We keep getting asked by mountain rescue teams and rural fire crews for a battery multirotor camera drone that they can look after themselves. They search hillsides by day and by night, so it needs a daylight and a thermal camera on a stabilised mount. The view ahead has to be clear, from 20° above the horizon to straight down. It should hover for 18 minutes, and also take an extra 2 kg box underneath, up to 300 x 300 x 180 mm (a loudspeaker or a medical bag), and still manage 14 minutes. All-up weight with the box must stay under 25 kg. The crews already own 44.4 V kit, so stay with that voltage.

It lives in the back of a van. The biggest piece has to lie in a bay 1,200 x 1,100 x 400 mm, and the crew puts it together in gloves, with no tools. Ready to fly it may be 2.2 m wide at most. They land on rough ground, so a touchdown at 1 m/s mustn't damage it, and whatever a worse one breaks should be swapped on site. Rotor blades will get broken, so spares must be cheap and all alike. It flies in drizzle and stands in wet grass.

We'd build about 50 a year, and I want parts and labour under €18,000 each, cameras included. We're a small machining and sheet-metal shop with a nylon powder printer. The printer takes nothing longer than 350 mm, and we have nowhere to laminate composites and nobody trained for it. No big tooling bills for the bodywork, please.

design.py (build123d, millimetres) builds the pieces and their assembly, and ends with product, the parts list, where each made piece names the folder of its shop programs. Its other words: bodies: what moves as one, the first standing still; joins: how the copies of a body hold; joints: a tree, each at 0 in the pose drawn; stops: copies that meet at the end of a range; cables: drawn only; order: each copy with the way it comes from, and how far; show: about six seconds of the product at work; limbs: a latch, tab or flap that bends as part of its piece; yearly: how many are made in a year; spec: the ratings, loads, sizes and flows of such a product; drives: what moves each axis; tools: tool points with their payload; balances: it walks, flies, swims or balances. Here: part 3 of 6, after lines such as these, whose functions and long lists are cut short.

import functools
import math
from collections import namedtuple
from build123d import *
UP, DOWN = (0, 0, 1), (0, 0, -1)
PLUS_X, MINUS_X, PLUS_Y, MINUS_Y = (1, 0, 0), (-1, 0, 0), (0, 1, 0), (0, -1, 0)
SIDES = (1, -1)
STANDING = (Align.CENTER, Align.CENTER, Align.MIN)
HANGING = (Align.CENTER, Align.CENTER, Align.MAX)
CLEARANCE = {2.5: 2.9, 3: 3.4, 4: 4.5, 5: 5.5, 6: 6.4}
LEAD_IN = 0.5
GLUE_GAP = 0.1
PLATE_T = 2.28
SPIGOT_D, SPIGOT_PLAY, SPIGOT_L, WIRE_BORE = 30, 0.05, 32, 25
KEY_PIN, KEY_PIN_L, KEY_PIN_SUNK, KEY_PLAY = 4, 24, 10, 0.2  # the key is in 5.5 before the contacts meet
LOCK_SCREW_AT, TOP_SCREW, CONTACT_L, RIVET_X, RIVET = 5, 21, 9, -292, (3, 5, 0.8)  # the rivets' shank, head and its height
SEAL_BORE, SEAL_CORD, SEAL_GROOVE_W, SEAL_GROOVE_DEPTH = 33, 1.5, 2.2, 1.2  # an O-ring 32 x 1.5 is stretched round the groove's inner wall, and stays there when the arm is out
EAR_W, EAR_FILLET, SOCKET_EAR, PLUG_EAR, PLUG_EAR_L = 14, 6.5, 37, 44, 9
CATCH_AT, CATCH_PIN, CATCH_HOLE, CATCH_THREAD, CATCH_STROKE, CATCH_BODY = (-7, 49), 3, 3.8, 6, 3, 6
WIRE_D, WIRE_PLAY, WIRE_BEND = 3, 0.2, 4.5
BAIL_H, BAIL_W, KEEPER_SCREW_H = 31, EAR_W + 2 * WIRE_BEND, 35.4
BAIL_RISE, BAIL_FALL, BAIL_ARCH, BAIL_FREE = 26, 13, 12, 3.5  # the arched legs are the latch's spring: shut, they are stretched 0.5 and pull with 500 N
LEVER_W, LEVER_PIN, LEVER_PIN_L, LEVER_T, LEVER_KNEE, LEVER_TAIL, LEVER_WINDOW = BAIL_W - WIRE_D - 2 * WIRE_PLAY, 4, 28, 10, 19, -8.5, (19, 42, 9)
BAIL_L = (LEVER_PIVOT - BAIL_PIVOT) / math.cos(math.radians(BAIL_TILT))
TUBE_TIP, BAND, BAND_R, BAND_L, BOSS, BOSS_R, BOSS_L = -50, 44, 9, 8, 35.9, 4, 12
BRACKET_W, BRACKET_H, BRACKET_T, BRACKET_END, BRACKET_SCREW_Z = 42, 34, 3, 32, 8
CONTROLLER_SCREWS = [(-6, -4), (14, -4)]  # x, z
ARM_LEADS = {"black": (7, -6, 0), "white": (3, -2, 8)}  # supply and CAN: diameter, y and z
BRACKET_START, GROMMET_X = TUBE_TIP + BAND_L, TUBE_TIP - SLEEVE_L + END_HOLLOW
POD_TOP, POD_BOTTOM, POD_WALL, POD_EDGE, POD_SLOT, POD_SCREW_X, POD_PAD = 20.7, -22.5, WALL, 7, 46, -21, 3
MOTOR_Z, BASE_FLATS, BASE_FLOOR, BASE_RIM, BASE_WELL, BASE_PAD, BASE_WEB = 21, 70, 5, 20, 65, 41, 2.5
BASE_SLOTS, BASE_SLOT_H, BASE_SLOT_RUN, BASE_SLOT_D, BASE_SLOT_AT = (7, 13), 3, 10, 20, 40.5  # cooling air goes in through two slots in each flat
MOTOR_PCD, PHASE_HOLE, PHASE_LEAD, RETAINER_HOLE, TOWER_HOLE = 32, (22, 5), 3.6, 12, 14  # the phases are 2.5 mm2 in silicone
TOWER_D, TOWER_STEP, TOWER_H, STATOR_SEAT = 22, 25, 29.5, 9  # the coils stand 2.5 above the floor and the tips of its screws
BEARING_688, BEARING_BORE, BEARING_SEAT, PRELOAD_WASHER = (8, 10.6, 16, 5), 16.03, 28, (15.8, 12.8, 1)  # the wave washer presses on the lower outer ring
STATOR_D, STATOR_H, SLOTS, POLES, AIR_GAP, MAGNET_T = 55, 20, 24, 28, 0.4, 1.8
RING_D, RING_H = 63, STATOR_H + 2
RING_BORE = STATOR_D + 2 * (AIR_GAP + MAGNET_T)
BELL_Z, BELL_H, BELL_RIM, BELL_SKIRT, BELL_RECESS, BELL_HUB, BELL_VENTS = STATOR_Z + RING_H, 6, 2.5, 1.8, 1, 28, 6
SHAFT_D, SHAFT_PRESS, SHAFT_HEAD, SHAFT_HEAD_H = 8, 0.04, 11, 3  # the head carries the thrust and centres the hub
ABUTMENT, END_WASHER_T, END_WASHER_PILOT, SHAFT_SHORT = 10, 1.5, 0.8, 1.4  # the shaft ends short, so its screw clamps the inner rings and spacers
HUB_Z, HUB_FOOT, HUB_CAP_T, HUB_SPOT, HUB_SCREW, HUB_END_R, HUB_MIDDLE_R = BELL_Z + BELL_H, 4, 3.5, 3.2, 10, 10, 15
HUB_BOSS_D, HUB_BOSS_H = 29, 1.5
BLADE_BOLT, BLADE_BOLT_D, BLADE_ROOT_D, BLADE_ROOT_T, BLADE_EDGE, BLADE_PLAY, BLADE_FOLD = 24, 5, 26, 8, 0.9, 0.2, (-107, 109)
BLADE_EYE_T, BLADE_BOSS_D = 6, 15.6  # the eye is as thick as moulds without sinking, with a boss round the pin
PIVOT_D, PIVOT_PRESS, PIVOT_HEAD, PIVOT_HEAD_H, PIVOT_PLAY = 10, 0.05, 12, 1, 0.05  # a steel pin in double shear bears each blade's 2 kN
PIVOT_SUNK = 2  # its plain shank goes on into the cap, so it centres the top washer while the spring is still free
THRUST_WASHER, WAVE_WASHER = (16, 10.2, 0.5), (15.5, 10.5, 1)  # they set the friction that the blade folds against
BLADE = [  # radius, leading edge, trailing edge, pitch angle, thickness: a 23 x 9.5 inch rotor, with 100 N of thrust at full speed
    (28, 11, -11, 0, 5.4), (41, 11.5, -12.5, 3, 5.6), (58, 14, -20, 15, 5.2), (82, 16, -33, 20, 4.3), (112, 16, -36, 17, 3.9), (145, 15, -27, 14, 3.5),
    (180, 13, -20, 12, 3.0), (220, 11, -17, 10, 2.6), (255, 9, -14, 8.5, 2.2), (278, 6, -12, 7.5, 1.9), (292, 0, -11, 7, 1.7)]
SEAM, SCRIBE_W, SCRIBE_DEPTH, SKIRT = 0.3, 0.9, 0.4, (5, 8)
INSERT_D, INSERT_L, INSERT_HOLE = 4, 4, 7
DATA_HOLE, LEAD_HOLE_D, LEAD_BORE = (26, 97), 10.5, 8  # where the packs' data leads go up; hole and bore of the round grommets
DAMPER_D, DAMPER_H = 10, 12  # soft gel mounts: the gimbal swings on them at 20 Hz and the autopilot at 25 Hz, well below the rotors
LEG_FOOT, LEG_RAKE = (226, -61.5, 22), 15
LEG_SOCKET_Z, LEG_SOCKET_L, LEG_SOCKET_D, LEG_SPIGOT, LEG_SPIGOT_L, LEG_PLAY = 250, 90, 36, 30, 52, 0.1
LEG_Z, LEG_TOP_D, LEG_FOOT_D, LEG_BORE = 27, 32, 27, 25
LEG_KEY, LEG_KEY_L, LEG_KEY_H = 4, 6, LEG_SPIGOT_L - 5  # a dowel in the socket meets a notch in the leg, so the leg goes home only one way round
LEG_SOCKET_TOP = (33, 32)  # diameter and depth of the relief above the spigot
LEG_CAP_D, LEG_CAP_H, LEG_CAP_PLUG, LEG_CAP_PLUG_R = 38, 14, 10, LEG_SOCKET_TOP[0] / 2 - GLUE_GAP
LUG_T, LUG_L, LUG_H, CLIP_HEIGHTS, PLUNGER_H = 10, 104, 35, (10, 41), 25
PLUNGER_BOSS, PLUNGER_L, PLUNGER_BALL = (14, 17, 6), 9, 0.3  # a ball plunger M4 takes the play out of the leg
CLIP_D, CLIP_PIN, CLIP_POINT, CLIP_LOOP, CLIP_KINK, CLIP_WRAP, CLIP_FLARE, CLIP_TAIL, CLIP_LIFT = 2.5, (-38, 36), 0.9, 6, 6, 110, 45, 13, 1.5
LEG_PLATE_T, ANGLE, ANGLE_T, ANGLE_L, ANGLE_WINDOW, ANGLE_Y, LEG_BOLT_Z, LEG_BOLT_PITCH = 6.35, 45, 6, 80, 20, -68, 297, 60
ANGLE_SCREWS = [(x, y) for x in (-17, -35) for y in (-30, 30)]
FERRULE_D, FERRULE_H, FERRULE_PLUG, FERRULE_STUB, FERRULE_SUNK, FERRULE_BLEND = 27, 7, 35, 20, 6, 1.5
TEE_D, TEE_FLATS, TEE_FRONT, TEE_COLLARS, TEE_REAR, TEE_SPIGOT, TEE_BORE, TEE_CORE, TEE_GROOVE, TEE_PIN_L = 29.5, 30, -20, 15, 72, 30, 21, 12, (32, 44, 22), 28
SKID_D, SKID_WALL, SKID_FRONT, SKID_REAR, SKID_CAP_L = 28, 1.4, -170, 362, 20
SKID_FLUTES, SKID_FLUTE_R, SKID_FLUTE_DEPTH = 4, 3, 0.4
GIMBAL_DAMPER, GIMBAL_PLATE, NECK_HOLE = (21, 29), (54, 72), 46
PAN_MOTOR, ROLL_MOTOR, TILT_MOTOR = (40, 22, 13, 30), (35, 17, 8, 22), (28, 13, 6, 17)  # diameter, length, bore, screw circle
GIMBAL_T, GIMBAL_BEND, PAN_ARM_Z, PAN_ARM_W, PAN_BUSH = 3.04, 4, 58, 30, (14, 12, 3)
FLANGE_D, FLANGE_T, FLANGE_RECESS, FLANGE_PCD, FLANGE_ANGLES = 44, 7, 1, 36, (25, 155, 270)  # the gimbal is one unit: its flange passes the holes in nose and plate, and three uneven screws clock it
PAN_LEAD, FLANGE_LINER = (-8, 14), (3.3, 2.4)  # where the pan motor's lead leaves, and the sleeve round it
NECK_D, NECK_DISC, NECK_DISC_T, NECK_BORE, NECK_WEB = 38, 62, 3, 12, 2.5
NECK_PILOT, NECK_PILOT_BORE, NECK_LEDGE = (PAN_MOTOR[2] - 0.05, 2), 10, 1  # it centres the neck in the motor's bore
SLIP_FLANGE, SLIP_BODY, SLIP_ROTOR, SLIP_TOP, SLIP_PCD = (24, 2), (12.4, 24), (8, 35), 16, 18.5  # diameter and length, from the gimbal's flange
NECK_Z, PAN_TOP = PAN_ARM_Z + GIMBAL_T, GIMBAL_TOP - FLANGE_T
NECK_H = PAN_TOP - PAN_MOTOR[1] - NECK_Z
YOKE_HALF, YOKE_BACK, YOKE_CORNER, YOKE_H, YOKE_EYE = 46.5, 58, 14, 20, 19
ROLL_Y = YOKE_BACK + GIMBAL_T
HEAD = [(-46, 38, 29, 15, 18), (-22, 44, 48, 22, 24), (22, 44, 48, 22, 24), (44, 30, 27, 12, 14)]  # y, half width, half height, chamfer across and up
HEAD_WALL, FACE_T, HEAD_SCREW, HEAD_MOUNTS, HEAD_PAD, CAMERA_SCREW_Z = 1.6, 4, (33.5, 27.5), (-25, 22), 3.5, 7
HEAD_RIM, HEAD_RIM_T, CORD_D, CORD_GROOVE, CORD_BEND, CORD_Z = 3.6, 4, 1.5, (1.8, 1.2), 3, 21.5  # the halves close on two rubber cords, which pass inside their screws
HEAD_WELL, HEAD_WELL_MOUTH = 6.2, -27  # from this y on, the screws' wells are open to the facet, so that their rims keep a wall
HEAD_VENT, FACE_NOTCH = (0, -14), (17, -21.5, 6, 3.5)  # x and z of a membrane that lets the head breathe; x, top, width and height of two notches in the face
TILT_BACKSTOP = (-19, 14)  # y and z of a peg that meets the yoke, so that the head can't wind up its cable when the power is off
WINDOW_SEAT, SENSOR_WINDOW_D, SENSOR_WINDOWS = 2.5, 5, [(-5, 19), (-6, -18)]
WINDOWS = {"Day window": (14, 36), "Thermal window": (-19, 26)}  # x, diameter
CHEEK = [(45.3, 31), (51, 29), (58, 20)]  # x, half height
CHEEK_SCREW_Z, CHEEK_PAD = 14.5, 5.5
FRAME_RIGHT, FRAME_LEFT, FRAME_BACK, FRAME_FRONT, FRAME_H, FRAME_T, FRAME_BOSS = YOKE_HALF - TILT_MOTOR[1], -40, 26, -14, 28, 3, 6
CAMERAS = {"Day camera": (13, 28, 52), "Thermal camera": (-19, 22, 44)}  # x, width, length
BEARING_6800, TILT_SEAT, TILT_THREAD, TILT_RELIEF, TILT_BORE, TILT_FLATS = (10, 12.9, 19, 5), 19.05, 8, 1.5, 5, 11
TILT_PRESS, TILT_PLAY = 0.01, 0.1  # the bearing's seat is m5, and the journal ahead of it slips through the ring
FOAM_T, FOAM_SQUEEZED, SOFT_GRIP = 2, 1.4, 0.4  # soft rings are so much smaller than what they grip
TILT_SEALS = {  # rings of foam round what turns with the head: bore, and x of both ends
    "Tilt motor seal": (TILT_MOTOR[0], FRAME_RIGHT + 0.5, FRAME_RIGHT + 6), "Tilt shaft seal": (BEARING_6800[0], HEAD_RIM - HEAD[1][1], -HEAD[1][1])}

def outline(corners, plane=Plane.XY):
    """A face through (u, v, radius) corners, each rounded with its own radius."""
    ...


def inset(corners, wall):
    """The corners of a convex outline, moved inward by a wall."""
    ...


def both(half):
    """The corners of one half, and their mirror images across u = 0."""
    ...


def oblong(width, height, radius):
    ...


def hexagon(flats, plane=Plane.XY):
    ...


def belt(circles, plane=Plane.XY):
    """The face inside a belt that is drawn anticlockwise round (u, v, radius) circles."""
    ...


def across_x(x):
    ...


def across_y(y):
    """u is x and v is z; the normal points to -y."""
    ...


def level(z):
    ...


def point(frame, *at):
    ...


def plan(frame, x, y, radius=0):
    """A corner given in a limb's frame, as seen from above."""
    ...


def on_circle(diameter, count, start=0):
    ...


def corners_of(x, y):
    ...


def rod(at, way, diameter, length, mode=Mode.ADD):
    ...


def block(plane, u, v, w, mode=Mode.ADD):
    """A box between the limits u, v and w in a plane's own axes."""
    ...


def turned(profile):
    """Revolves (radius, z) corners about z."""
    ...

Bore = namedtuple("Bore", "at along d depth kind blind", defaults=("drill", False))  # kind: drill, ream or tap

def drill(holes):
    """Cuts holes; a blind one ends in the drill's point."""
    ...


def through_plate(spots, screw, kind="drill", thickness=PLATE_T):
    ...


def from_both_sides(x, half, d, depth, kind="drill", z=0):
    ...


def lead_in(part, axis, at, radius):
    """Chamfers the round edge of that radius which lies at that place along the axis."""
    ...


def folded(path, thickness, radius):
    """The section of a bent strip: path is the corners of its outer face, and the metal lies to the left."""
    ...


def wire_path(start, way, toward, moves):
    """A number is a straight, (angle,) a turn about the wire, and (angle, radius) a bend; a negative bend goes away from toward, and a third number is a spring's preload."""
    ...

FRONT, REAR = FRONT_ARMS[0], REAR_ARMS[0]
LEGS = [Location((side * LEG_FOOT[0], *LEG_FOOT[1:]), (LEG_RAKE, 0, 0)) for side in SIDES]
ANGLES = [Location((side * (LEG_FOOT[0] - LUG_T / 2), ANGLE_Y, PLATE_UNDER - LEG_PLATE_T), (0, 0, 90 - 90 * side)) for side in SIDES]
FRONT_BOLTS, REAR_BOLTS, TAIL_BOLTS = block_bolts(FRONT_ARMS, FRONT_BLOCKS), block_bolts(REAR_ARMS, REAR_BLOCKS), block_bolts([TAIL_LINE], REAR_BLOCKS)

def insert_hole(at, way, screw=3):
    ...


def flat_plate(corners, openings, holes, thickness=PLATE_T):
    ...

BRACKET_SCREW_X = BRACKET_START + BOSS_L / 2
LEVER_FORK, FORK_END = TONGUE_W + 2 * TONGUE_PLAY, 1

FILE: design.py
def sharp(sketch, vertex):
    """Whether two edges meet at an angle there."""
    ways = [e.tangent_at(0 if (e @ 0 - Vector(vertex)).length < 1e-5 else 1) for e in sketch.edges() if min((e @ t - Vector(vertex)).length for t in (0, 1)) < 1e-5]
    return ways[0].cross(ways[1]).length > 0.05


# The bail is a U whose bar lies in the socket's ear; its arched legs end in eyes round the lever's pin. A wire is its diameter, start, heading, first side and moves.
BAIL_EYE = (LEVER_PIN + WIRE_PLAY + WIRE_D) / 2
BAIL_UP, BAIL_DOWN = Vector(PLUS_X).rotate(Axis.Y, -BAIL_RISE), Vector(PLUS_X).rotate(Axis.Y, BAIL_FALL)
BAIL_TANGENT = Vector(BAIL_L, 0, 0) + BAIL_DOWN.rotate(Axis.Y, -90) * BAIL_EYE
BAIL_LEGS = [BAIL_TANGENT.cross(other).length / BAIL_UP.cross(BAIL_DOWN).length - BAIL_ARCH * math.tan(math.radians(BAIL_RISE + BAIL_FALL) / 2) for other in (BAIL_UP, BAIL_DOWN)]
BAIL_HALF = [(135, BAIL_EYE), (135, BAIL_EYE), BAIL_LEGS[0], (BAIL_RISE + BAIL_FALL, BAIL_ARCH, BAIL_FREE), BAIL_LEGS[1] - WIRE_BEND]
BAIL = (WIRE_D, Vector(BAIL_L, -BAIL_W / 2, 0) - BAIL_DOWN * BAIL_EYE, BAIL_DOWN.rotate(Axis.Y, 90), BAIL_DOWN,
        [*BAIL_HALF, (-90,), (90, WIRE_BEND), EAR_W, (90, WIRE_BEND), (90,), *BAIL_HALF[::-1]])

# The clip's pointed pin is through socket and leg before its bow touches; the bow snaps round the socket's front, and its tail lifts it off again.
CLIP_BOW = (LEG_SOCKET_D + CLIP_D) / 2
CLIP_MEETS = math.degrees(math.asin((2 * CLIP_LOOP + CLIP_KINK) / (CLIP_BOW + CLIP_KINK)))
CLIP = (CLIP_D, (CLIP_PIN[0], 0, 0), PLUS_X, PLUS_Y, [
    CLIP_PIN[1] - CLIP_PIN[0], (-180, CLIP_LOOP), CLIP_PIN[1] - (CLIP_BOW + CLIP_KINK) * math.cos(math.radians(CLIP_MEETS)), (90 - CLIP_MEETS, CLIP_KINK),
    (CLIP_MEETS - CLIP_WRAP, CLIP_BOW), (CLIP_FLARE, CLIP_KINK), CLIP_TAIL], CLIP_POINT)


def make_wire(diameter, start, way, toward, moves, point=0.3):
    path = wire_path(start, way, toward, moves)
    with BuildPart() as wire:
        with BuildSketch(Plane(origin=start, z_dir=way)):
            Circle(diameter / 2)
        sweep(path=path)
        if point > LEAD_IN:
            chamfer(wire.faces().filter_by(GeomType.PLANE).edges(), point)
    return wire.part


# ---------------------------------------------------------------- motors and rotors

MOTOR_SCREWS = on_circle(MOTOR_PCD, 4, 45)
CONTROLLER_HOLES = [Bore((x, -BRACKET_W / 2, z), PLUS_Y, CLEARANCE[3], BRACKET_T) for x, z in CONTROLLER_SCREWS]
BRACKET_HOLES = [*CONTROLLER_HOLES, *(Bore((*at, MOTOR_Z), DOWN, d, BRACKET_T) for at, d in [*((at, CLEARANCE[4]) for at in MOTOR_SCREWS), ((0, 0), RETAINER_HOLE), (PHASE_HOLE, LEAD_HOLE_D)]),
                 *(hole for side in SIDES for hole in from_both_sides(BRACKET_SCREW_X, BRACKET_W / 2, CLEARANCE[3], BRACKET_T, z=side * BRACKET_SCREW_Z)),
                 *from_both_sides(POD_SCREW_X, BRACKET_W / 2, 3, BRACKET_T, "tap")]


def make_motor_bracket():
    with BuildPart() as bracket:
        block(level(MOTOR_Z), (BRACKET_START, BRACKET_END), (-BRACKET_W / 2, BRACKET_W / 2), (-BRACKET_H, 0))
        block(level(MOTOR_Z), (BRACKET_START, BRACKET_END), (BRACKET_T - BRACKET_W / 2, BRACKET_W / 2 - BRACKET_T), (-BRACKET_H, -BRACKET_T), Mode.SUBTRACT)
        drill(BRACKET_HOLES)
    return bracket.part


BASE_VENTS = [Bore((0, side * (BASE_WELL - 9) / 2, 0), UP, 5, BASE_FLOOR) for side in SIDES]
BASE_HOLES = [*(Bore((*at, 0), UP, 4, BASE_FLOOR, "tap") for at in MOTOR_SCREWS), Bore((*PHASE_HOLE, 0), UP, LEAD_HOLE_D, BASE_FLOOR), *BASE_VENTS]

def make_motor_base():
    with BuildPart() as base:
        extrude(outline([(*at, 14) for at in on_circle(BASE_FLATS / math.cos(math.radians(30)), 6)]), BASE_RIM)
        rod((0, 0, BASE_WEB), UP, BASE_WELL, BASE_RIM, Mode.SUBTRACT)
        Cylinder(BASE_PAD / 2, BASE_FLOOR, align=STANDING)
        with BuildSketch(*map(level, BASE_SLOTS)), PolarLocations(BASE_SLOT_AT, 6, 30):
            SlotCenterToCenter(BASE_SLOT_RUN, BASE_SLOT_D, rotation=90)
        extrude(amount=BASE_SLOT_H, mode=Mode.SUBTRACT)
        Cylinder(TOWER_STEP / 2, STATOR_SEAT, align=STANDING)
        Cylinder(TOWER_D / 2, TOWER_H, align=STANDING)
        Cylinder(BEARING_BORE / 2, BEARING_SEAT, align=STANDING, mode=Mode.SUBTRACT)
        Cylinder(TOWER_HOLE / 2, TOWER_H, align=STANDING, mode=Mode.SUBTRACT)
        lead_in(base, Axis.Z, 0, BEARING_BORE / 2)
        lead_in(base, Axis.Z, TOWER_H, TOWER_D / 2)
        drill(BASE_HOLES)
    return base.part


UPPER_BEARING_Z, LOWER_BEARING_Z = MOTOR_Z + BEARING_SEAT - BEARING_688[3], MOTOR_Z + PRELOAD_WASHER[2]
SPACERS = {  # outside, bore, length
    "Bearing spacer": (ABUTMENT, SHAFT_D + 0.1, UPPER_BEARING_Z - LOWER_BEARING_Z - BEARING_688[3]), "Bell spacer": (ABUTMENT, SHAFT_D + 0.1, BELL_Z + BELL_RECESS - MOTOR_Z - BEARING_SEAT)}


def make_spacer(name):
    outside, bore, length = SPACERS[name]
    with BuildPart() as spacer:
        Cylinder(outside / 2, length, align=STANDING)
        Hole(bore / 2)
    return spacer.part


END_WASHER = [((SHAFT_D - 0.1) / 2, END_WASHER_PILOT), ((SHAFT_D - 0.1) / 2, 0), (ABUTMENT / 2, 0), (ABUTMENT / 2, -END_WASHER_T)]
END_WASHER_HOLE = Bore((0, 0, END_WASHER_PILOT), DOWN, CLEARANCE[4], END_WASHER_PILOT + END_WASHER_T)


def make_shaft_washer():
    """It carries the rotor's thrust; its pilot centres it in the lower bearing."""
    with BuildPart() as washer:
        turned([(0, END_WASHER_PILOT), *END_WASHER, (0, -END_WASHER_T)])
        drill([END_WASHER_HOLE])
    return washer.part


SHAFT_Z = LOWER_BEARING_Z + SHAFT_SHORT
SHAFT_SEAT, SHAFT_SHOULDER, SHAFT_L, SHAFT_SEAT_R = BELL_Z + BELL_RECESS - SHAFT_Z, HUB_Z - SHAFT_Z, HUB_Z + SHAFT_HEAD_H - SHAFT_Z, (SHAFT_D + SHAFT_PRESS) / 2
SHAFT_HOLE = Bore((0, 0, 0), UP, 4, 11, "tap", True)
SHAFT = [(SHAFT_D / 2 - LEAD_IN, 0), (SHAFT_D / 2, LEAD_IN), (SHAFT_D / 2, SHAFT_SEAT), (SHAFT_SEAT_R, SHAFT_SEAT + LEAD_IN), (SHAFT_SEAT_R, SHAFT_SHOULDER),
         (SHAFT_HEAD / 2, SHAFT_SHOULDER), (SHAFT_HEAD / 2, SHAFT_L - LEAD_IN), (SHAFT_HEAD / 2 - LEAD_IN, SHAFT_L)]


def make_motor_shaft():
    with BuildPart() as shaft:
        turned([(0, 0), *SHAFT, (0, SHAFT_L)])
        drill([SHAFT_HOLE])
    return shaft.part


BELL_HOLES = [Bore((0, side * HUB_SCREW, BELL_H), DOWN, 3, BELL_H - BELL_RECESS, "tap") for side in SIDES]
BELL_SKIRT_D, BELL_SKIRT_BORE = RING_BORE - 0.06, STATOR_D + 1


def bell_vent():
    with BuildSketch() as vent:
        SlotArc(Edge.make_circle(21.5, start_angle=-11, end_angle=11), 8)
    return vent.face()


def make_motor_bell():
    with BuildPart() as bell:
        turned([(SHAFT_D / 2, BELL_RECESS), (BELL_SKIRT_BORE / 2, BELL_RECESS), (BELL_SKIRT_BORE / 2, -BELL_SKIRT), (BELL_SKIRT_D / 2, -BELL_SKIRT), (BELL_SKIRT_D / 2, 0), (RING_D / 2, 0),
                (RING_D / 2, BELL_RIM), (BELL_HUB / 2, BELL_H), (SHAFT_D / 2, BELL_H)])
        for k in range(BELL_VENTS):
            extrude(bell_vent().rotate(Axis.Z, 360 * k / BELL_VENTS), BELL_H, dir=UP, mode=Mode.SUBTRACT)
        drill(BELL_HOLES)
    return bell.part


def hub_outline():
    return belt([(BLADE_BOLT, 0, HUB_END_R), (0, 0, HUB_MIDDLE_R), (-BLADE_BOLT, 0, HUB_END_R), (0, 0, HUB_MIDDLE_R)])


HUB_SCREWS, BLADE_BOLTS = [(0, side * HUB_SCREW) for side in SIDES], [(side * BLADE_BOLT, 0) for side in SIDES]
BLADE_Z = HUB_FOOT + WAVE_WASHER[2] + THRUST_WASHER[2] + BLADE_ROOT_T / 2
HUB_H = BLADE_Z + BLADE_ROOT_T / 2 + THRUST_WASHER[2]
HUB_HOLES = [*through_plate(HUB_SCREWS, 3, thickness=HUB_H), Bore((0, 0, HUB_H), DOWN, SHAFT_HEAD + 0.1, HUB_H)]
PIVOT_SEATS = [Bore((x, y, 0), UP, PIVOT_D, HUB_FOOT, "ream") for x, y in BLADE_BOLTS]
PIVOT_RECESSES = [Bore((x, y, 0), UP, PIVOT_HEAD + 0.5, PIVOT_HEAD_H) for x, y in BLADE_BOLTS]


def make_rotor_hub():
    with BuildPart() as hub:
        extrude(hub_outline(), HUB_FOOT)
        extrude(outline(oblong(20, 2 * HUB_MIDDLE_R - 2, 9)), HUB_H)
        drill(HUB_HOLES + PIVOT_SEATS + PIVOT_RECESSES)
    return hub.part


CAP_TOP = HUB_CAP_T + HUB_BOSS_H
CAP_HOLES, CAP_BOLT_HOLES = through_plate(HUB_SCREWS, 3, thickness=CAP_TOP), through_plate(BLADE_BOLTS, BLADE_BOLT_D, thickness=HUB_CAP_T)
CAP_SEATS = [Bore((x, y, 0), UP, PIVOT_D, PIVOT_SUNK) for x, y in BLADE_BOLTS]
CAP_RECESSES = [Bore((x, y, CAP_TOP), DOWN, 6.5, HUB_SPOT) for x, y in HUB_SCREWS]


def make_hub_cap():
    with BuildPart() as cap:
        extrude(hub_outline(), HUB_CAP_T)
        Cylinder(HUB_BOSS_D / 2, CAP_TOP, align=STANDING)
        drill(CAP_HOLES + CAP_BOLT_HOLES + CAP_SEATS + CAP_RECESSES)
    return cap.part


PIVOT_L, PIVOT_SHANK_R, PIVOT_SEAT_R = HUB_H + PIVOT_SUNK, (PIVOT_D - PIVOT_PLAY) / 2, (PIVOT_D + PIVOT_PRESS) / 2
PIVOT = [(PIVOT_SHANK_R - 0.3, PIVOT_L), (PIVOT_SHANK_R, PIVOT_L - 0.3), (PIVOT_SHANK_R, HUB_FOOT), (PIVOT_SEAT_R, HUB_FOOT - LEAD_IN), (PIVOT_SEAT_R, PIVOT_HEAD_H), (PIVOT_HEAD / 2, PIVOT_HEAD_H), (PIVOT_HEAD / 2, 0)]
PIVOT_THREAD = Bore((0, 0, PIVOT_L), DOWN, BLADE_BOLT_D, PIVOT_L, "tap")


def make_blade_pin():
    """Pressed into the hub from below. The bolt draws the cap onto its end, so no clamping force goes through blade or washers."""
    with BuildPart() as pin:
        turned([(0, PIVOT_L), *PIVOT, (0, 0)])
        drill([PIVOT_THREAD])
    return pin.part


def blade_line(row, hand, face):
    """Points from the leading to the trailing edge of one section: face is 1 on top, -1 underneath and 0 in the middle."""
    radius, lead, trail, pitch, thickness = row
    points = []
    for share in (0, 0.04, 0.14, 0.32, 0.55, 0.8, 1):
        belly = math.sin(math.pi * share ** 0.6) * (thickness - BLADE_EDGE) / 2
        y = lead + (trail - lead) * share
        camber = belly * min(pitch / 12, 0.7)
        points.append(Vector(radius, hand * y, y * math.tan(math.radians(pitch)) + camber + face * (BLADE_EDGE / 2 + belly)))
    return points


def blade_spline(points):
    return Edge.make_spline(points, parameters=[0, 0.06, 0.16, 0.33, 0.55, 0.8, 1])


def make_blade(hand):
    """Along +x from the rotor's axis; hand 1 turns anticlockwise, seen from above."""
    sections = []
    for row in BLADE:
        top, under = blade_line(row, hand, 1), blade_line(row, hand, -1)
        sections.append(Face(Wire([blade_spline(top), Edge.make_line(top[-1], under[-1]), blade_spline(under), Edge.make_line(under[0], top[0])])))
    with BuildPart() as blade:
        loft(sections)
        with Locations((BLADE_BOLT, 0)):
            Cylinder(BLADE_ROOT_D / 2, BLADE_EYE_T)
            Cylinder(BLADE_BOSS_D / 2, BLADE_ROOT_T)
            Cylinder((PIVOT_D + BLADE_PLAY) / 2, BLADE_ROOT_T, mode=Mode.SUBTRACT)
    return blade.part


# ---------------------------------------------------------------- legs

LEG_BOLTS = [point(LEGS[0].inverse(), LEG_FOOT[0], ANGLE_Y + side * LEG_BOLT_PITCH / 2, LEG_BOLT_Z) for side in SIDES]
CLIP_HOLES = [Bore((side * LEG_SOCKET_D / 2, 0, LEG_SOCKET_Z + z), (-side, 0, 0), CLIP_D + WIRE_PLAY, 8) for z in CLIP_HEIGHTS for side in SIDES]
PLUNGER_HOLE = Bore((0, -LEG_SOCKET_D / 2, LEG_SOCKET_Z + PLUNGER_H), PLUS_Y, CLEARANCE[4], 4)
LEG_KEY_SEAT = Bore((0, LEG_SOCKET_D / 2, LEG_SOCKET_Z + LEG_KEY_H), MINUS_Y, LEG_KEY + GLUE_GAP, 4)
LEG_SOCKET_HOLES = [*CLIP_HOLES, PLUNGER_HOLE, LEG_KEY_SEAT, *(Bore((LUG_T / 2, at.Y, at.Z), MINUS_X, CLEARANCE[6], LUG_T) for at in LEG_BOLTS)]


def make_leg_socket():
    with BuildPart() as socket:
        with BuildSketch(level(LEG_SOCKET_Z)) as foot:
            Circle(LEG_SOCKET_D / 2)
            with Locations((0, LUG_L / 2)):
                RectangleRounded(LUG_T, LUG_L, 2)
            fillet([v for v in foot.vertices() if sharp(foot, v)], EAR_FILLET)
        extrude(amount=LUG_H)
        rod((0, 0, LEG_SOCKET_Z), UP, LEG_SOCKET_D, LEG_SOCKET_L)
        rod((0, 0, LEG_SOCKET_Z), UP, LEG_SPIGOT, LEG_SOCKET_L, Mode.SUBTRACT)
        rod((0, 0, LEG_SOCKET_Z + LEG_SOCKET_L), DOWN, *LEG_SOCKET_TOP, Mode.SUBTRACT)
        lead_in(socket, Axis.Z, LEG_SOCKET_Z, LEG_SPIGOT / 2)
        drill(LEG_SOCKET_HOLES)
    return socket.part


PLUNGER_FACE = -LEG_SOCKET_D / 2 - PLUNGER_BOSS[2]
PLUNGER_THREAD = Bore((0, PLUNGER_FACE, 0), PLUS_Y, 4, PLUNGER_BOSS[2], "tap")


def make_plunger_boss():
    """Its hollow back lies on the socket, whose axis is z."""
    width, height, _ = PLUNGER_BOSS
    with BuildPart() as boss:
        with BuildSketch():
            add(outline(both([(width / 2, PLUNGER_FACE, 2), (width / 2, -LEG_SPIGOT / 2, 0)])))
            Circle(LEG_SOCKET_D / 2 + GLUE_GAP, mode=Mode.SUBTRACT)
        extrude(amount=height / 2, both=True)
        drill([PLUNGER_THREAD])
    return boss.part


LEG_CAP = [(0, LEG_CAP_H), (LEG_CAP_D / 2 - 1.5, LEG_CAP_H), (LEG_CAP_D / 2, LEG_CAP_H - 1.5), (LEG_CAP_D / 2, 0), (LEG_CAP_PLUG_R, 0),
           (LEG_CAP_PLUG_R, LEAD_IN - LEG_CAP_PLUG), (LEG_CAP_PLUG_R - LEAD_IN, -LEG_CAP_PLUG), (0, -LEG_CAP_PLUG)]
LEG_CAP_HOLLOW = Bore((0, 0, -LEG_CAP_PLUG), UP, 25, LEG_CAP_PLUG + 4, "drill", True)


def make_socket_cap():
    with BuildPart() as cap:
        turned(LEG_CAP)
        drill([LEG_CAP_HOLLOW])
    return cap.part


LEG_SHOULDER, LEG_END, LEG_PLUG_R = LEG_SOCKET_Z, LEG_SOCKET_Z + LEG_SPIGOT_L, (LEG_SPIGOT - LEG_PLAY) / 2
LEG_OUTSIDE = [(LEG_FOOT_D / 2, LEG_Z), (LEG_TOP_D / 2, LEG_SHOULDER - 40), (LEG_TOP_D / 2, LEG_SHOULDER), (LEG_PLUG_R, LEG_SHOULDER), (LEG_PLUG_R, LEG_END - 1), (LEG_PLUG_R - 1, LEG_END)]


def leg_notch():
    radius = (LEG_KEY + KEY_PLAY) / 2
    return belt([(0, LEG_SOCKET_Z + LEG_KEY_H - 0.5, radius), (0, LEG_END + 5, radius)], across_y(LEG_SPIGOT / 2))


def make_leg():
    with BuildPart() as leg:
        turned([(LEG_BORE / 2, LEG_Z), *LEG_OUTSIDE, (LEG_BORE / 2, LEG_END)])
        extrude(leg_notch(), 4, dir=MINUS_Y, mode=Mode.SUBTRACT)
        drill(CLIP_HOLES)
    return leg.part


FERRULE_Z, FERRULE_PLUG_R, FERRULE_STUB_R, FERRULE_BORE = LEG_Z - FERRULE_H, LEG_BORE / 2 - GLUE_GAP, (FERRULE_STUB - GLUE_GAP) / 2, 20
FERRULE = [(FERRULE_STUB_R - LEAD_IN, -FERRULE_SUNK), (FERRULE_STUB_R, LEAD_IN - FERRULE_SUNK), (FERRULE_STUB_R, FERRULE_Z - FERRULE_BLEND), (FERRULE_STUB_R + FERRULE_BLEND, FERRULE_Z),
           (FERRULE_D / 2, FERRULE_Z), (FERRULE_D / 2, LEG_Z), (FERRULE_PLUG_R, LEG_Z), (FERRULE_PLUG_R, LEG_Z + FERRULE_PLUG - LEAD_IN), (FERRULE_PLUG_R - LEAD_IN, LEG_Z + FERRULE_PLUG)]
FERRULE_HOLLOW = Bore((0, 0, LEG_Z + FERRULE_PLUG), DOWN, FERRULE_BORE, FERRULE_PLUG - 6, "drill", True)
FERRULE_CROSS = Bore((FERRULE_STUB / 2, 0, 0), MINUS_X, 4 + GLUE_GAP, FERRULE_STUB)


def make_leg_ferrule():
    with BuildPart() as ferrule:
        turned([(0, FERRULE[0][1]), *FERRULE, (0, FERRULE[-1][1])])
        drill([FERRULE_HOLLOW, FERRULE_CROSS])
    return ferrule.part


TEE_PLUG_R, TEE_LEG = SKID_D / 2 - SKID_WALL - GLUE_GAP, Vector(MINUS_Y).rotate(Axis.X, LEG_RAKE)
TEE_CORNERS = TEE_FLATS / 2 / math.cos(math.radians(30))
TEE = [(TEE_PLUG_R - LEAD_IN, TEE_FRONT - TEE_SPIGOT), (TEE_PLUG_R, TEE_FRONT - TEE_SPIGOT + LEAD_IN), (TEE_PLUG_R, TEE_FRONT), (TEE_D / 2, TEE_FRONT), (TEE_D / 2, TEE_COLLARS),
       (TEE_CORNERS + 1, TEE_COLLARS), (TEE_CORNERS + 1, TEE_GROOVE[0]), (TEE_GROOVE[2] / 2, TEE_GROOVE[0]), (TEE_GROOVE[2] / 2, TEE_GROOVE[1]), (TEE_CORNERS + 1, TEE_GROOVE[1]),
       (TEE_CORNERS + 1, TEE_REAR), (TEE_PLUG_R, TEE_REAR), (TEE_PLUG_R, TEE_REAR + TEE_SPIGOT - LEAD_IN), (TEE_PLUG_R - LEAD_IN, TEE_REAR + TEE_SPIGOT)]
TEE_HOLLOWS = [Bore((0, 0, TEE[0][1]), UP, TEE_BORE, TEE_SPIGOT - 2, "drill", True), Bore((0, 0, TEE[-1][1]), DOWN, TEE_BORE, TEE_SPIGOT + 20, "drill", True),
               Bore((0, 0, TEE[-1][1]), DOWN, TEE_CORE, TEE[-1][1] - TEE_COLLARS - 4, "drill", True)]
TEE_HOLES = [Bore(tuple(TEE_LEG * 18), tuple(-TEE_LEG), FERRULE_STUB, 18 + FERRULE_SUNK + 0.3, "drill", True), Bore((TEE_D / 2, 0, 0), MINUS_X, 4 + GLUE_GAP, TEE_D)]


def make_skid_tee():
    """Along z, which lies along the skid; the leg leans toward -z. Two collars keep the flats of the bar."""
    with BuildPart() as tee:
        turned([(0, TEE[0][1]), *TEE, (0, TEE[-1][1])])
        extrude(hexagon(TEE_FLATS), TEE[-1][1], both=True, mode=Mode.INTERSECT)
        drill(TEE_HOLLOWS + TEE_HOLES)
    return tee.part


SKID_TUBES = {"Front skid tube": TEE_FRONT - SKID_FRONT, "Rear skid tube": SKID_REAR - TEE_REAR}


def make_skid_tube(name):
    with BuildPart() as tube:
        with BuildSketch():
            Circle(SKID_D / 2)
            Circle(SKID_D / 2 - SKID_WALL, mode=Mode.SUBTRACT)
            with PolarLocations(SKID_D / 2 + SKID_FLUTE_R - SKID_FLUTE_DEPTH, SKID_FLUTES):
                Circle(SKID_FLUTE_R, mode=Mode.SUBTRACT)
        extrude(amount=SKID_TUBES[name])
    return tube.part


ANGLE_HOLES = [*(Bore((x, y, 0), DOWN, CLEARANCE[4], ANGLE_T) for x, y in ANGLE_SCREWS),
               *(Bore((0, side * LEG_BOLT_PITCH / 2, LEG_BOLT_Z - ANGLES[0].position.Z), MINUS_X, CLEARANCE[6], ANGLE_T) for side in SIDES),
               Bore((-26, 0, 0), DOWN, ANGLE_WINDOW, ANGLE_T), Bore((0, 0, -26), MINUS_X, ANGLE_WINDOW, ANGLE_T)]


def make_leg_angle():
    with BuildPart() as angle:
        extrude(outline([(0, 0, 0), (-ANGLE, 0, 0), (-ANGLE, -ANGLE_T, 0), (-ANGLE_T, -ANGLE_T, 0), (-ANGLE_T, -ANGLE, 0), (0, -ANGLE, 0)], Plane.XZ), ANGLE_L / 2, both=True)
        drill(ANGLE_HOLES)
    return angle.part


LEG_PLATE_HOLES = through_plate(FRONT_BOLTS[:4] + [plan(ANGLES[0], x, y) for x, y in ANGLE_SCREWS], 4, "tap", LEG_PLATE_T)


def make_leg_plate():
    """Under the right front spar's blocks, whose bolts it takes; turned over, it is the left one."""
    corners = [(177, -108, 6), (226, -108, 6), plan(FRONT, -541, -33, 4), plan(FRONT, -541, 33, 6), plan(FRONT, -648, 33, 6), plan(FRONT, -648, -33, 6), (177, -62, 10)]
    return flat_plate(corners, [[plan(FRONT, x, y, 8) for x, y in ((-590, -14), (-560, -14), (-560, 22), (-590, 22))]], LEG_PLATE_HOLES, LEG_PLATE_T)


# ---------------------------------------------------------------- gimbal

def motor_screws(motor):
    return on_circle(motor[3], 3, 90)


FLANGE_SCREWS = [on_circle(FLANGE_PCD, 1, angle)[0] for angle in FLANGE_ANGLES]
SLIP_SCREWS = on_circle(SLIP_PCD, 3, -90)


def make_gimbal_plate():
    """It stays on its dampers; slip ring, leads and plug pass its keyhole."""
    with BuildPart() as plate:
        extrude(outline(oblong(*GIMBAL_PLATE, 6)), PLATE_T)
        extrude(belt([(0, 0, SLIP_FLANGE[0] / 2 + 1), (*PAN_LEAD, 3.5)]), PLATE_T, mode=Mode.SUBTRACT)
        drill(through_plate(corners_of(*GIMBAL_DAMPER) + FLANGE_SCREWS, 3))
    return plate.part


FLANGE_SEAT = PAN_MOTOR[0] + 0.1
FLANGE = [(FLANGE_D / 2 - LEAD_IN, FLANGE_T), (FLANGE_D / 2, FLANGE_T - LEAD_IN), (FLANGE_D / 2, -FLANGE_RECESS), (FLANGE_SEAT / 2, -FLANGE_RECESS), (FLANGE_SEAT / 2, 0)]
FLANGE_BORE = Bore((0, 0, -FLANGE_RECESS), UP, SLIP_BODY[0] + 0.1, FLANGE_T + FLANGE_RECESS, "ream")
FLANGE_WELLS = [Bore((x, y, FLANGE_T), DOWN, 5.4, FLANGE_T - NECK_WEB) for x, y in motor_screws(PAN_MOTOR)]
FLANGE_HOLES = [through_plate(motor_screws(PAN_MOTOR), 2.5, thickness=FLANGE_T), through_plate(SLIP_SCREWS, 2.5, "tap", FLANGE_T),
                through_plate(FLANGE_SCREWS, 3, "tap", FLANGE_T), through_plate([PAN_LEAD], 3, thickness=FLANGE_T)]


def make_gimbal_flange():
    """The pan motor's stator lies in its recess at z = 0, and its bore centres the slip ring."""
    with BuildPart() as flange:
        turned([(0, FLANGE_T), *FLANGE, (0, 0)])
        drill([FLANGE_BORE, *FLANGE_WELLS, *(hole for holes in FLANGE_HOLES for hole in holes)])
    return flange.part


PAN_ARM_SCREWS = on_circle(PAN_MOTOR[3] - 4, 3, -90)
NECK_TOP, NECK_PILOT_R = NECK_H + NECK_PILOT[1], NECK_PILOT[0] / 2
NECK = [(NECK_PILOT_R - 0.3, NECK_TOP), (NECK_PILOT_R, NECK_TOP - 0.3), (NECK_PILOT_R, NECK_H), (NECK_D / 2, NECK_H), (NECK_D / 2, NECK_DISC_T), (NECK_DISC / 2, NECK_DISC_T), (NECK_DISC / 2, 0)]
NECK_BORES = [Bore((0, 0, NECK_TOP), DOWN, NECK_PILOT_BORE, NECK_TOP), Bore((0, 0, 0), UP, NECK_BORE, NECK_H - NECK_LEDGE)]
NECK_COUNTERBORES = [Bore((x, y, 0), UP, 5.4, NECK_H - NECK_WEB) for x, y in motor_screws(PAN_MOTOR)]
NECK_HOLES = [Bore((x, y, NECK_H), DOWN, CLEARANCE[2.5], NECK_WEB) for x, y in motor_screws(PAN_MOTOR)] + [Bore((x, y, 0), UP, 2.5, 6, "tap", True) for x, y in PAN_ARM_SCREWS]


def make_gimbal_neck():
    with BuildPart() as neck:
        turned([(0, NECK_TOP), *NECK, (0, 0)])
        drill(NECK_BORES + NECK_COUNTERBORES + NECK_HOLES)
    return neck.part


PAN_ARM_Y, PAN_ARM_EYE = ROLL_Y + ROLL_MOTOR[1], 20
PAN_ARM_PATH = [(PAN_ARM_Y + GIMBAL_T, -PAN_ARM_EYE), (PAN_ARM_Y + GIMBAL_T, NECK_Z), (-PAN_ARM_EYE, NECK_Z)]


def eyed_strip(width, eye, length):
    """A strip along +v from a round eye at the origin."""
    with BuildSketch() as strip:
        Circle(eye)
        Rectangle(width, length, align=(Align.CENTER, Align.MIN))
        fillet([v for v in strip.vertices() if 0 < v.Y < eye], 8)
    return strip.sketch


def make_pan_arm():
    with BuildPart() as arm:
        extrude(outline(folded(PAN_ARM_PATH, GIMBAL_T, GIMBAL_BEND), Plane.YZ), PAN_ARM_EYE + 1, both=True)
        strip = eyed_strip(PAN_ARM_W, PAN_ARM_EYE - 0.5, 100)
        with BuildPart(mode=Mode.INTERSECT):
            extrude(level(PAN_ARM_Z - GIMBAL_BEND) * strip, 10)
            extrude(across_y(PAN_ARM_Y + 5) * strip, 6)
        drill([Bore((*at, PAN_ARM_Z), UP, d, GIMBAL_T) for at, d in [((0, 0), PAN_BUSH[0]), *((at, CLEARANCE[2.5]) for at in PAN_ARM_SCREWS)]])
        drill([Bore((x, PAN_ARM_Y, z), PLUS_Y, d, GIMBAL_T) for (x, z), d in [((0, 0), ROLL_MOTOR[2]), *((at, CLEARANCE[2.5]) for at in motor_screws(ROLL_MOTOR))]])
    return arm.part


YOKE_OUT = YOKE_HALF + GIMBAL_T
YOKE_PATH = [(YOKE_OUT, -YOKE_EYE), (YOKE_OUT, ROLL_Y - YOKE_CORNER), (YOKE_OUT - YOKE_CORNER, ROLL_Y), (YOKE_CORNER - YOKE_OUT, ROLL_Y), (-YOKE_OUT, ROLL_Y - YOKE_CORNER), (-YOKE_OUT, -YOKE_EYE)]
YOKE_DRILLED = [Bore((-YOKE_OUT, 0, 0), PLUS_X, TILT_SEAT, GIMBAL_T, "ream"),
                *(Bore((side * YOKE_OUT, 0, up * CHEEK_SCREW_Z), (-side, 0, 0), 2.5, GIMBAL_T, "tap") for side in SIDES for up in SIDES)]
TILT_SCREWS = on_circle(TILT_MOTOR[3], 3, 180)


def make_yoke():
    with BuildPart() as yoke:
        extrude(outline(folded(YOKE_PATH, GIMBAL_T, GIMBAL_BEND)), YOKE_EYE, both=True)
        with BuildPart(mode=Mode.INTERSECT):
            extrude(Plane(origin=(0, 0, 0), x_dir=DOWN, z_dir=PLUS_X) * eyed_strip(YOKE_H, YOKE_EYE - 0.5, 100), 60, both=True)
            rod((0, YOKE_BACK, 0), PLUS_Y, ROLL_MOTOR[0] - 3, GIMBAL_T)
        drill(YOKE_DRILLED + [Bore((YOKE_HALF, y, z), PLUS_X, d, GIMBAL_T) for (y, z), d in [((0, 0), TILT_MOTOR[2]), *((at, CLEARANCE[2.5]) for at in TILT_SCREWS)]])
        drill([Bore((x, YOKE_BACK, z), PLUS_Y, d, GIMBAL_T) for (x, z), d in [((0, 0), ROLL_MOTOR[2]), *((at, CLEARANCE[2.5]) for at in motor_screws(ROLL_MOTOR))]])
    return yoke.part


CAMERA_SCREWS = [(x, side * CAMERA_SCREW_Z) for x, _, _ in CAMERAS.values() for side in SIDES]
FRAME_HOLES = [*(Bore((FRAME_RIGHT, y, z), MINUS_X, CLEARANCE[2.5], FRAME_T) for y, z in TILT_SCREWS), *(Bore((FRAME_LEFT, y, z), PLUS_X, 4.5, FRAME_BOSS) for y, z in TILT_SCREWS),
               Bore((FRAME_LEFT, 0, 0), PLUS_X, TILT_THREAD, FRAME_BOSS, "tap"), *(Bore((x, FRAME_BACK, z), MINUS_Y, CLEARANCE[2.5], FRAME_T) for x, z in CAMERA_SCREWS),
               *(Bore((x, FRAME_BACK, 0), MINUS_Y, 2.5, FRAME_T, "tap") for x in HEAD_MOUNTS)]


def make_camera_frame():
    inner = (FRAME_LEFT + FRAME_BOSS, FRAME_RIGHT - FRAME_T, FRAME_BACK - FRAME_T)
    with BuildPart() as frame:
        extrude(outline([(FRAME_LEFT, FRAME_FRONT, 1), (inner[0], FRAME_FRONT, 1), (inner[0], inner[2], 3.3), (inner[1], inner[2], 3.3), (inner[1], FRAME_FRONT, 1), (FRAME_RIGHT, FRAME_FRONT, 1),
                         (FRAME_RIGHT, FRAME_BACK, 4), (FRAME_LEFT, FRAME_BACK, 8)]), FRAME_H / 2, both=True)
        drill(FRAME_HOLES)
    return frame.part


TILT_BEARING_X = -YOKE_HALF - BEARING_6800[3]
TILT_SHOULDER, TILT_JOURNAL_R, TILT_SEAT_R = FRAME_LEFT - TILT_BEARING_X, (BEARING_6800[0] - TILT_PLAY) / 2, (BEARING_6800[0] + TILT_PRESS) / 2
TILT_SHAFT = [(TILT_THREAD / 2 - 0.6, -FRAME_BOSS), (TILT_THREAD / 2, 0.6 - FRAME_BOSS), (TILT_THREAD / 2, -TILT_RELIEF), (3.4, -TILT_RELIEF), (3.4, 0), (TILT_JOURNAL_R - 0.3, 0), (TILT_JOURNAL_R, 0.3),
              (TILT_JOURNAL_R, TILT_SHOULDER - BEARING_6800[3] - LEAD_IN), (TILT_SEAT_R, TILT_SHOULDER - BEARING_6800[3]), (TILT_SEAT_R, TILT_SHOULDER), (TILT_FLATS, TILT_SHOULDER), (TILT_FLATS, TILT_SHOULDER + 2)]


def make_tilt_shaft():
    """A spanner turns it by its head, so the camera's leads may already lie in its bore."""
    with BuildPart() as shaft:
        turned([(TILT_BORE / 2, TILT_SHAFT[0][1]), *TILT_SHAFT, (TILT_BORE / 2, TILT_SHAFT[-1][1])])
        extrude(hexagon(TILT_FLATS), TILT_SHAFT[-1][1], both=True, mode=Mode.INTERSECT)
    return shaft.part


def octagon(half, high, across, up, radius):
    return both([(half - across, -high, radius), (half, up - high, radius), (half, high - up, radius), (half - across, high, radius)])


HEAD_SCREWS = corners_of(*HEAD_SCREW)


def cord_path(beyond=0):
    """Over the top of the head's joint, from the foam round the motor to the foam round the shaft."""
    (_, half, high, across, _), (motor, start, end), (shaft, *_) = HEAD[1], *TILT_SEALS.values()
    right, left, top, reach = (start + end) / 2, HEAD_RIM / 2 - half, high - HEAD_RIM / 2, FOAM_SQUEEZED + 0.3 - beyond
    roof = half - across - 1
    with BuildLine(Plane.XZ) as path:
        FilletPolyline((right, motor / 2 + reach), (right, CORD_Z), (roof, CORD_Z), (roof, top), (-roof, top), (-roof, CORD_Z), (left, CORD_Z), (left, shaft / 2 + reach), radius=CORD_BEND)
    return path.wire()

@functools.cache
def head_shell():
    ends, (_, half, high, across, _) = (FACE_T, HEAD_WALL, -HEAD_WALL / 2, -HEAD_WALL), HEAD[1]
    roof, waist = half - across - 1 - HEAD_RIM / 2, CORD_Z - HEAD_RIM / 2
    with BuildPart() as rim:
        extrude(outline(oblong(2 * half, 2 * high, 0), Plane.XZ), HEAD_RIM_T, both=True)
        block(Plane.XZ, (HEAD_RIM - half, TILT_SEALS["Tilt motor seal"][1]), (-waist, waist), (-HEAD_RIM_T, HEAD_RIM_T), Mode.SUBTRACT)
        extrude(outline(oblong(2 * roof, 2 * (high - HEAD_RIM), 1.5), Plane.XZ), HEAD_RIM_T, both=True, mode=Mode.SUBTRACT)
        for bore, start, end in TILT_SEALS.values():
            rod((start, 0, 0), (end - start, 0, 0), bore + 2 * (FOAM_SQUEEZED + 2), half - abs(start))
    with BuildPart() as room:
        loft([outline(inset(octagon(*row[1:], 5), HEAD_WALL * (1.4 if k in (0, 3) else 1) - 2 * (k == 0) - (k == 3)), across_y(row[0] + end)) for k, (row, end) in enumerate(zip(HEAD, ends))], ruled=True)
        add(rim.part, mode=Mode.SUBTRACT)
        for x, z in HEAD_SCREWS:
            rod((x, INSERT_HOLE + 2, z), MINUS_Y, 9, 60, Mode.SUBTRACT)
        for x in HEAD_MOUNTS:
            rod((x, FRAME_BACK, 0), PLUS_Y, 8, 30, Mode.SUBTRACT)
    with BuildPart() as shell:
        loft([outline(octagon(*row[1:], 5), across_y(row[0])) for row in HEAD], ruled=True)
        add(room.part, mode=Mode.SUBTRACT)
        for bore, start, end in TILT_SEALS.values():
            rod((start, 0, 0), (end - start, 0, 0), bore + 2 * FOAM_SQUEEZED, abs(end - start), Mode.SUBTRACT)
        rod((FRAME_RIGHT, 0, 0), PLUS_X, TILT_MOTOR[0] + 1.5, half, Mode.SUBTRACT)
    return shell.part


def make_head_front():
    face, (notch, top, width, height), (*_, across, up) = HEAD[0][0], FACE_NOTCH, HEAD[1]
    with BuildPart() as front:
        add(head_shell())
        split(bisect_by=Plane.XZ)
        rod((1 - HEAD[1][1], *TILT_BACKSTOP), MINUS_X, 5, 6)
        with BuildSketch(across_y(face)):
            add(outline(inset(octagon(*HEAD[0][1:], 6), 1.6)))
            add(outline(inset(octagon(*HEAD[0][1:], 6), 3), Plane.XY), mode=Mode.SUBTRACT)
            for side in SIDES:
                add(outline([(side * notch - width / 2, top, 0.4), (side * notch, top - height, 0.4), (side * notch + width / 2, top, 0.4)]))
            with Locations((0, top - SCRIBE_W / 2)):
                Rectangle(2 * notch, SCRIBE_W)
        extrude(amount=-0.8, mode=Mode.SUBTRACT)
        for x, diameter in WINDOWS.values():
            rod((x, face, 0), PLUS_Y, diameter + 0.4, WINDOW_SEAT, Mode.SUBTRACT)
            rod((x, face, 0), PLUS_Y, diameter - 4, FACE_T + 1, Mode.SUBTRACT)
        for x, z in SENSOR_WINDOWS:
            rod((x, face, z), PLUS_Y, SENSOR_WINDOW_D + 0.4, WINDOW_SEAT, Mode.SUBTRACT)
            rod((x, face, z), PLUS_Y, SENSOR_WINDOW_D - 2, FACE_T + 1, Mode.SUBTRACT)
        for x, z in HEAD_SCREWS:
            rod((x, 0, z), MINUS_Y, CLEARANCE[3], HEAD_RIM_T, Mode.SUBTRACT)
            rod((x, -HEAD_RIM_T, z), MINUS_Y, HEAD_WELL, 60, Mode.SUBTRACT)
            with BuildSketch(Plane(origin=(x, (HEAD_WELL_MOUTH + face) / 2, z), x_dir=PLUS_Y, z_dir=(math.copysign(up, x), 0, math.copysign(across, z)))):
                SlotCenterToCenter(HEAD_WELL_MOUTH - face, HEAD_WELL)
            extrude(amount=HEAD_WELL, mode=Mode.SUBTRACT)
    return front.part


def make_head_back():
    path = cord_path(1)
    with BuildPart() as back:
        add(head_shell())
        split(bisect_by=Plane.XZ, keep=Keep.BOTTOM)
        with BuildPart(mode=Mode.PRIVATE) as groove:
            with BuildSketch(Plane(origin=path @ 0, x_dir=PLUS_X, z_dir=path % 0)):
                Rectangle(CORD_GROOVE[0], 2 * CORD_GROOVE[1])
            sweep(path=path)
        add([groove.part, groove.part.rotate(Axis.X, 180)], mode=Mode.SUBTRACT)
        for x, z in HEAD_SCREWS:
            insert_hole((x, 0, z), PLUS_Y)
        for x in HEAD_MOUNTS:
            rod((x, FRAME_BACK, 0), PLUS_Y, CLEARANCE[2.5], 4, Mode.SUBTRACT)
            rod((x, FRAME_BACK + HEAD_PAD, 0), PLUS_Y, 5.2, 30, Mode.SUBTRACT)
        rod((HEAD_VENT[0], HEAD[-1][0], HEAD_VENT[1]), MINUS_Y, 3, 2 * HEAD_WALL, Mode.SUBTRACT)
    return back.part


def make_cheek_cap():
    def section(x, half, wall=0):
        return outline(inset(octagon(half, half, 0.6 * half, 0.6 * half, 5), wall), across_x(x))

    with BuildPart() as cap:
        loft([section(*row) for row in CHEEK], ruled=True)
        loft([section(x - HEAD_WALL * (x == CHEEK[-1][0]), half + 2 * (x == CHEEK[-1][0]), HEAD_WALL * 1.5) for x, half in CHEEK], ruled=True, mode=Mode.SUBTRACT)
        block(Plane.XY, (CHEEK[0][0], YOKE_OUT + 2.2), (15, 40), (-YOKE_H / 2 - SEAM, YOKE_H / 2 + SEAM), Mode.SUBTRACT)
        for side in SIDES:
            rod((YOKE_OUT, 0, side * CHEEK_SCREW_Z), PLUS_X, 7.6, CHEEK[-1][0] - YOKE_OUT - 1)
            rod((YOKE_OUT, 0, side * CHEEK_SCREW_Z), PLUS_X, CLEARANCE[2.5], 9, Mode.SUBTRACT)
            rod((YOKE_OUT + CHEEK_PAD, 0, side * CHEEK_SCREW_Z), PLUS_X, 5.4, 9, Mode.SUBTRACT)
    return cap.part


def make_cable_cover():
    """Holds the slack of the camera cable on the yoke's left arm."""
    with BuildPart() as cover:
        extrude(outline([(-YOKE_OUT, -9, 1), (-YOKE_OUT, 22, 3), (-66, 24, 6), (-75, 12, 6), (-66, -9, 5)], across_y(32)), -15)
        fillet(cover.faces().sort_by(Axis.Y)[0].edges(), 0.8)
        block(Plane.XY, (-YOKE_OUT, -64), (33.6, 45.4), (-6, 16), Mode.SUBTRACT)
        block(Plane.XY, (-YOKE_OUT, -YOKE_OUT - 2.2), (30, 50), (-3, 3), Mode.SUBTRACT)
    return cover.part


# ---------------------------------------------------------------- bought parts

def make_screw(head, d, length):
    across, high, key = {"cap": {3: (5.5, 3, 2.5), 4: (7, 4, 3), 5: (8.5, 5, 4)}, "button": {2.5: (4.7, 1.3, 1.5), 3: (5.7, 1.65, 2), 4: (7.6, 2.2, 2.5), 5: (9.5, 2.75, 3), 6: (10.5, 3.3, 4)}}[head][d]
    crown = [(across / 2, 0.9 * high), (0.45 * across, high)] if head == "cap" else [(across / 2, 0.15 * high), (0.45 * across, 0.42 * high), (0.34 * across, 0.75 * high), (0.6 * key, high)]
    with BuildPart() as screw:
        turned([(0, -length), (0.38 * d, -length), (d / 2, 0.12 * d - length), (d / 2, 0), (across / 2, 0), *crown, (0, high)])
        with BuildSketch(level(high)):
            RegularPolygon(key / 2, 6, major_radius=False)
        extrude(amount=-0.55 * high, mode=Mode.SUBTRACT)
    return screw.part


def make_set_screw(d, length):
    with BuildPart() as screw:
        turned([(0, -length), (0.38 * d, -length), (d / 2, 0.12 * d - length), (d / 2, 0), (0, 0)])
        with BuildSketch():
            RegularPolygon(d / 4, 6, major_radius=False)
        extrude(amount=-0.6 * d, mode=Mode.SUBTRACT)
    return screw.part


def make_nut(d, flats, high, ring=0):
    with BuildPart() as nut:
        with BuildSketch():
            RegularPolygon(flats / 2, 6, major_radius=False)
        extrude(amount=high)
        Cylinder(0.46 * flats, max(ring, high), align=STANDING)
        Hole(d / 2)
    return nut.part


def make_ring(outside, bore, length, align=STANDING):
    with BuildPart() as ring:
        Cylinder(outside / 2, length, align=align)
        if bore:
            Hole(bore / 2)
    return ring.part


def make_dowel(d, length):
    return make_turned([(0, 0), (0.4 * d, 0), (d / 2, 0.1 * d), (d / 2, length - 0.1 * d), (0.4 * d, length), (0, length)])


def make_turned(profile):
    with BuildPart() as part:
        turned(profile)
    return part.part


def make_damper():
    return make_turned([(0, -4), (1.5, -4), (1.5, 0), (DAMPER_D / 2, 0), (DAMPER_D / 2, DAMPER_H), (1.5, DAMPER_H), (1.5, DAMPER_H - 5), (0, DAMPER_H - 5)])


def make_grommet(length):
    outside, bore = LEAD_HOLE_D / 2, LEAD_BORE / 2
    return make_turned([(bore, -1.5), (outside + 1.5, -1.5), (outside + 1.5, 0), (outside, 0), (outside, length), (bore + 0.3, length), (bore, length / 3)])


def make_cable_grommet():
    length = BRACKET_START + BOSS_L - GROMMET_X
    with BuildPart() as grommet:
        rod((GROMMET_X, 0, 0), PLUS_X, WIRE_BORE, length)
        rod((GROMMET_X, 0, 0), MINUS_X, WIRE_BORE + 3, 1.5)
        rod((GROMMET_X + 6, 0, 0), PLUS_X, WIRE_BORE - 4, length, Mode.SUBTRACT)
        drill([Bore((GROMMET_X - 1.5, y, z), PLUS_X, diameter + 0.2, length) for diameter, y, z in ARM_LEADS.values()])
    return grommet.part


def make_catch_body():
    """z = 0 is the lever's cheek."""
    with BuildPart() as body:
        with BuildSketch():
            RegularPolygon(4, 6, major_radius=False)
        extrude(amount=CATCH_BODY)
        Cylinder(CATCH_THREAD / 2, (LEVER_W - LEVER_FORK) / 2, align=HANGING)
        Cylinder(CATCH_PIN / 2 + 0.03, 30, mode=Mode.SUBTRACT)
    return body.part


def make_catch_pin():
    tip = (LEVER_FORK - LEVER_W) / 2 - CATCH_STROKE
    return make_turned([(0, tip), (CATCH_PIN / 2 - 0.5, tip), (CATCH_PIN / 2, tip + 0.5), (CATCH_PIN / 2, CATCH_BODY), (4, CATCH_BODY), (4, CATCH_BODY + 3), (6, CATCH_BODY + 6), (6, CATCH_BODY + 9), (0, CATCH_BODY + 10)])


def make_o_ring():
    with BuildPart() as ring:
        Torus((SEAL_BORE + SEAL_CORD) / 2, SEAL_CORD / 2)
    return ring.part


def make_head_cord():
    path = cord_path()
    with BuildPart() as cord:
        with BuildSketch(Plane(origin=path @ 0, z_dir=path % 0)):
            Circle(CORD_D / 2)
        sweep(path=path)
    return cord.part


def make_tilt_seal(name, grip=0):
    bore, start, end = TILT_SEALS[name]
    return make_ring(bore + 2 * FOAM_T, bore - grip, abs(end - start))


def make_stator():
    with BuildPart() as stator:
        with BuildSketch():
            Circle(STATOR_D / 2)
            with PolarLocations(STATOR_D / 2, SLOTS, 180 / SLOTS):
                Rectangle(19, 0.9, mode=Mode.SUBTRACT)
            Circle(TOWER_D / 2 + 0.02, mode=Mode.SUBTRACT)
        extrude(amount=STATOR_H)
        with PolarLocations(STATOR_D / 2 - 5.5, SLOTS), Locations((0, 0, STATOR_H / 2)):
            Box(8, 3.2, STATOR_H + 3)
    return stator.part


def make_magnet_ring():
    with BuildPart() as ring:
        Cylinder(RING_D / 2, RING_H, align=STANDING)
        Hole(RING_BORE / 2)
        with PolarLocations(RING_BORE / 2 - MAGNET_T, POLES):
            Box(MAGNET_T + 0.2, 4.8, STATOR_H, align=(Align.MIN, Align.CENTER, Align.MIN))
    return ring.part


CONTACTS = [((-6, -2), 5), ((6, -2), 5), ((-4, 6), 1.5), ((0, 8), 1.5), ((4, 6), 1.5)]  # plus, minus, CAN high, the socket's address, CAN low


def make_arm_plug():
    with BuildPart() as plug:
        rod((-SPIGOT_L, 0, 0), PLUS_X, WIRE_BORE - 0.2, SPIGOT_L + 2 * LOCK_SCREW_AT)
        rod((2 * LOCK_SCREW_AT, 0, 0), MINUS_X, 16, SPIGOT_L, Mode.SUBTRACT)
        for (y, z), diameter in CONTACTS:
            rod((-SPIGOT_L, y, z), MINUS_X, diameter, CONTACT_L)
        drill(from_both_sides(LOCK_SCREW_AT, WIRE_BORE / 2, 3.2, 2.5))
    return plug.part
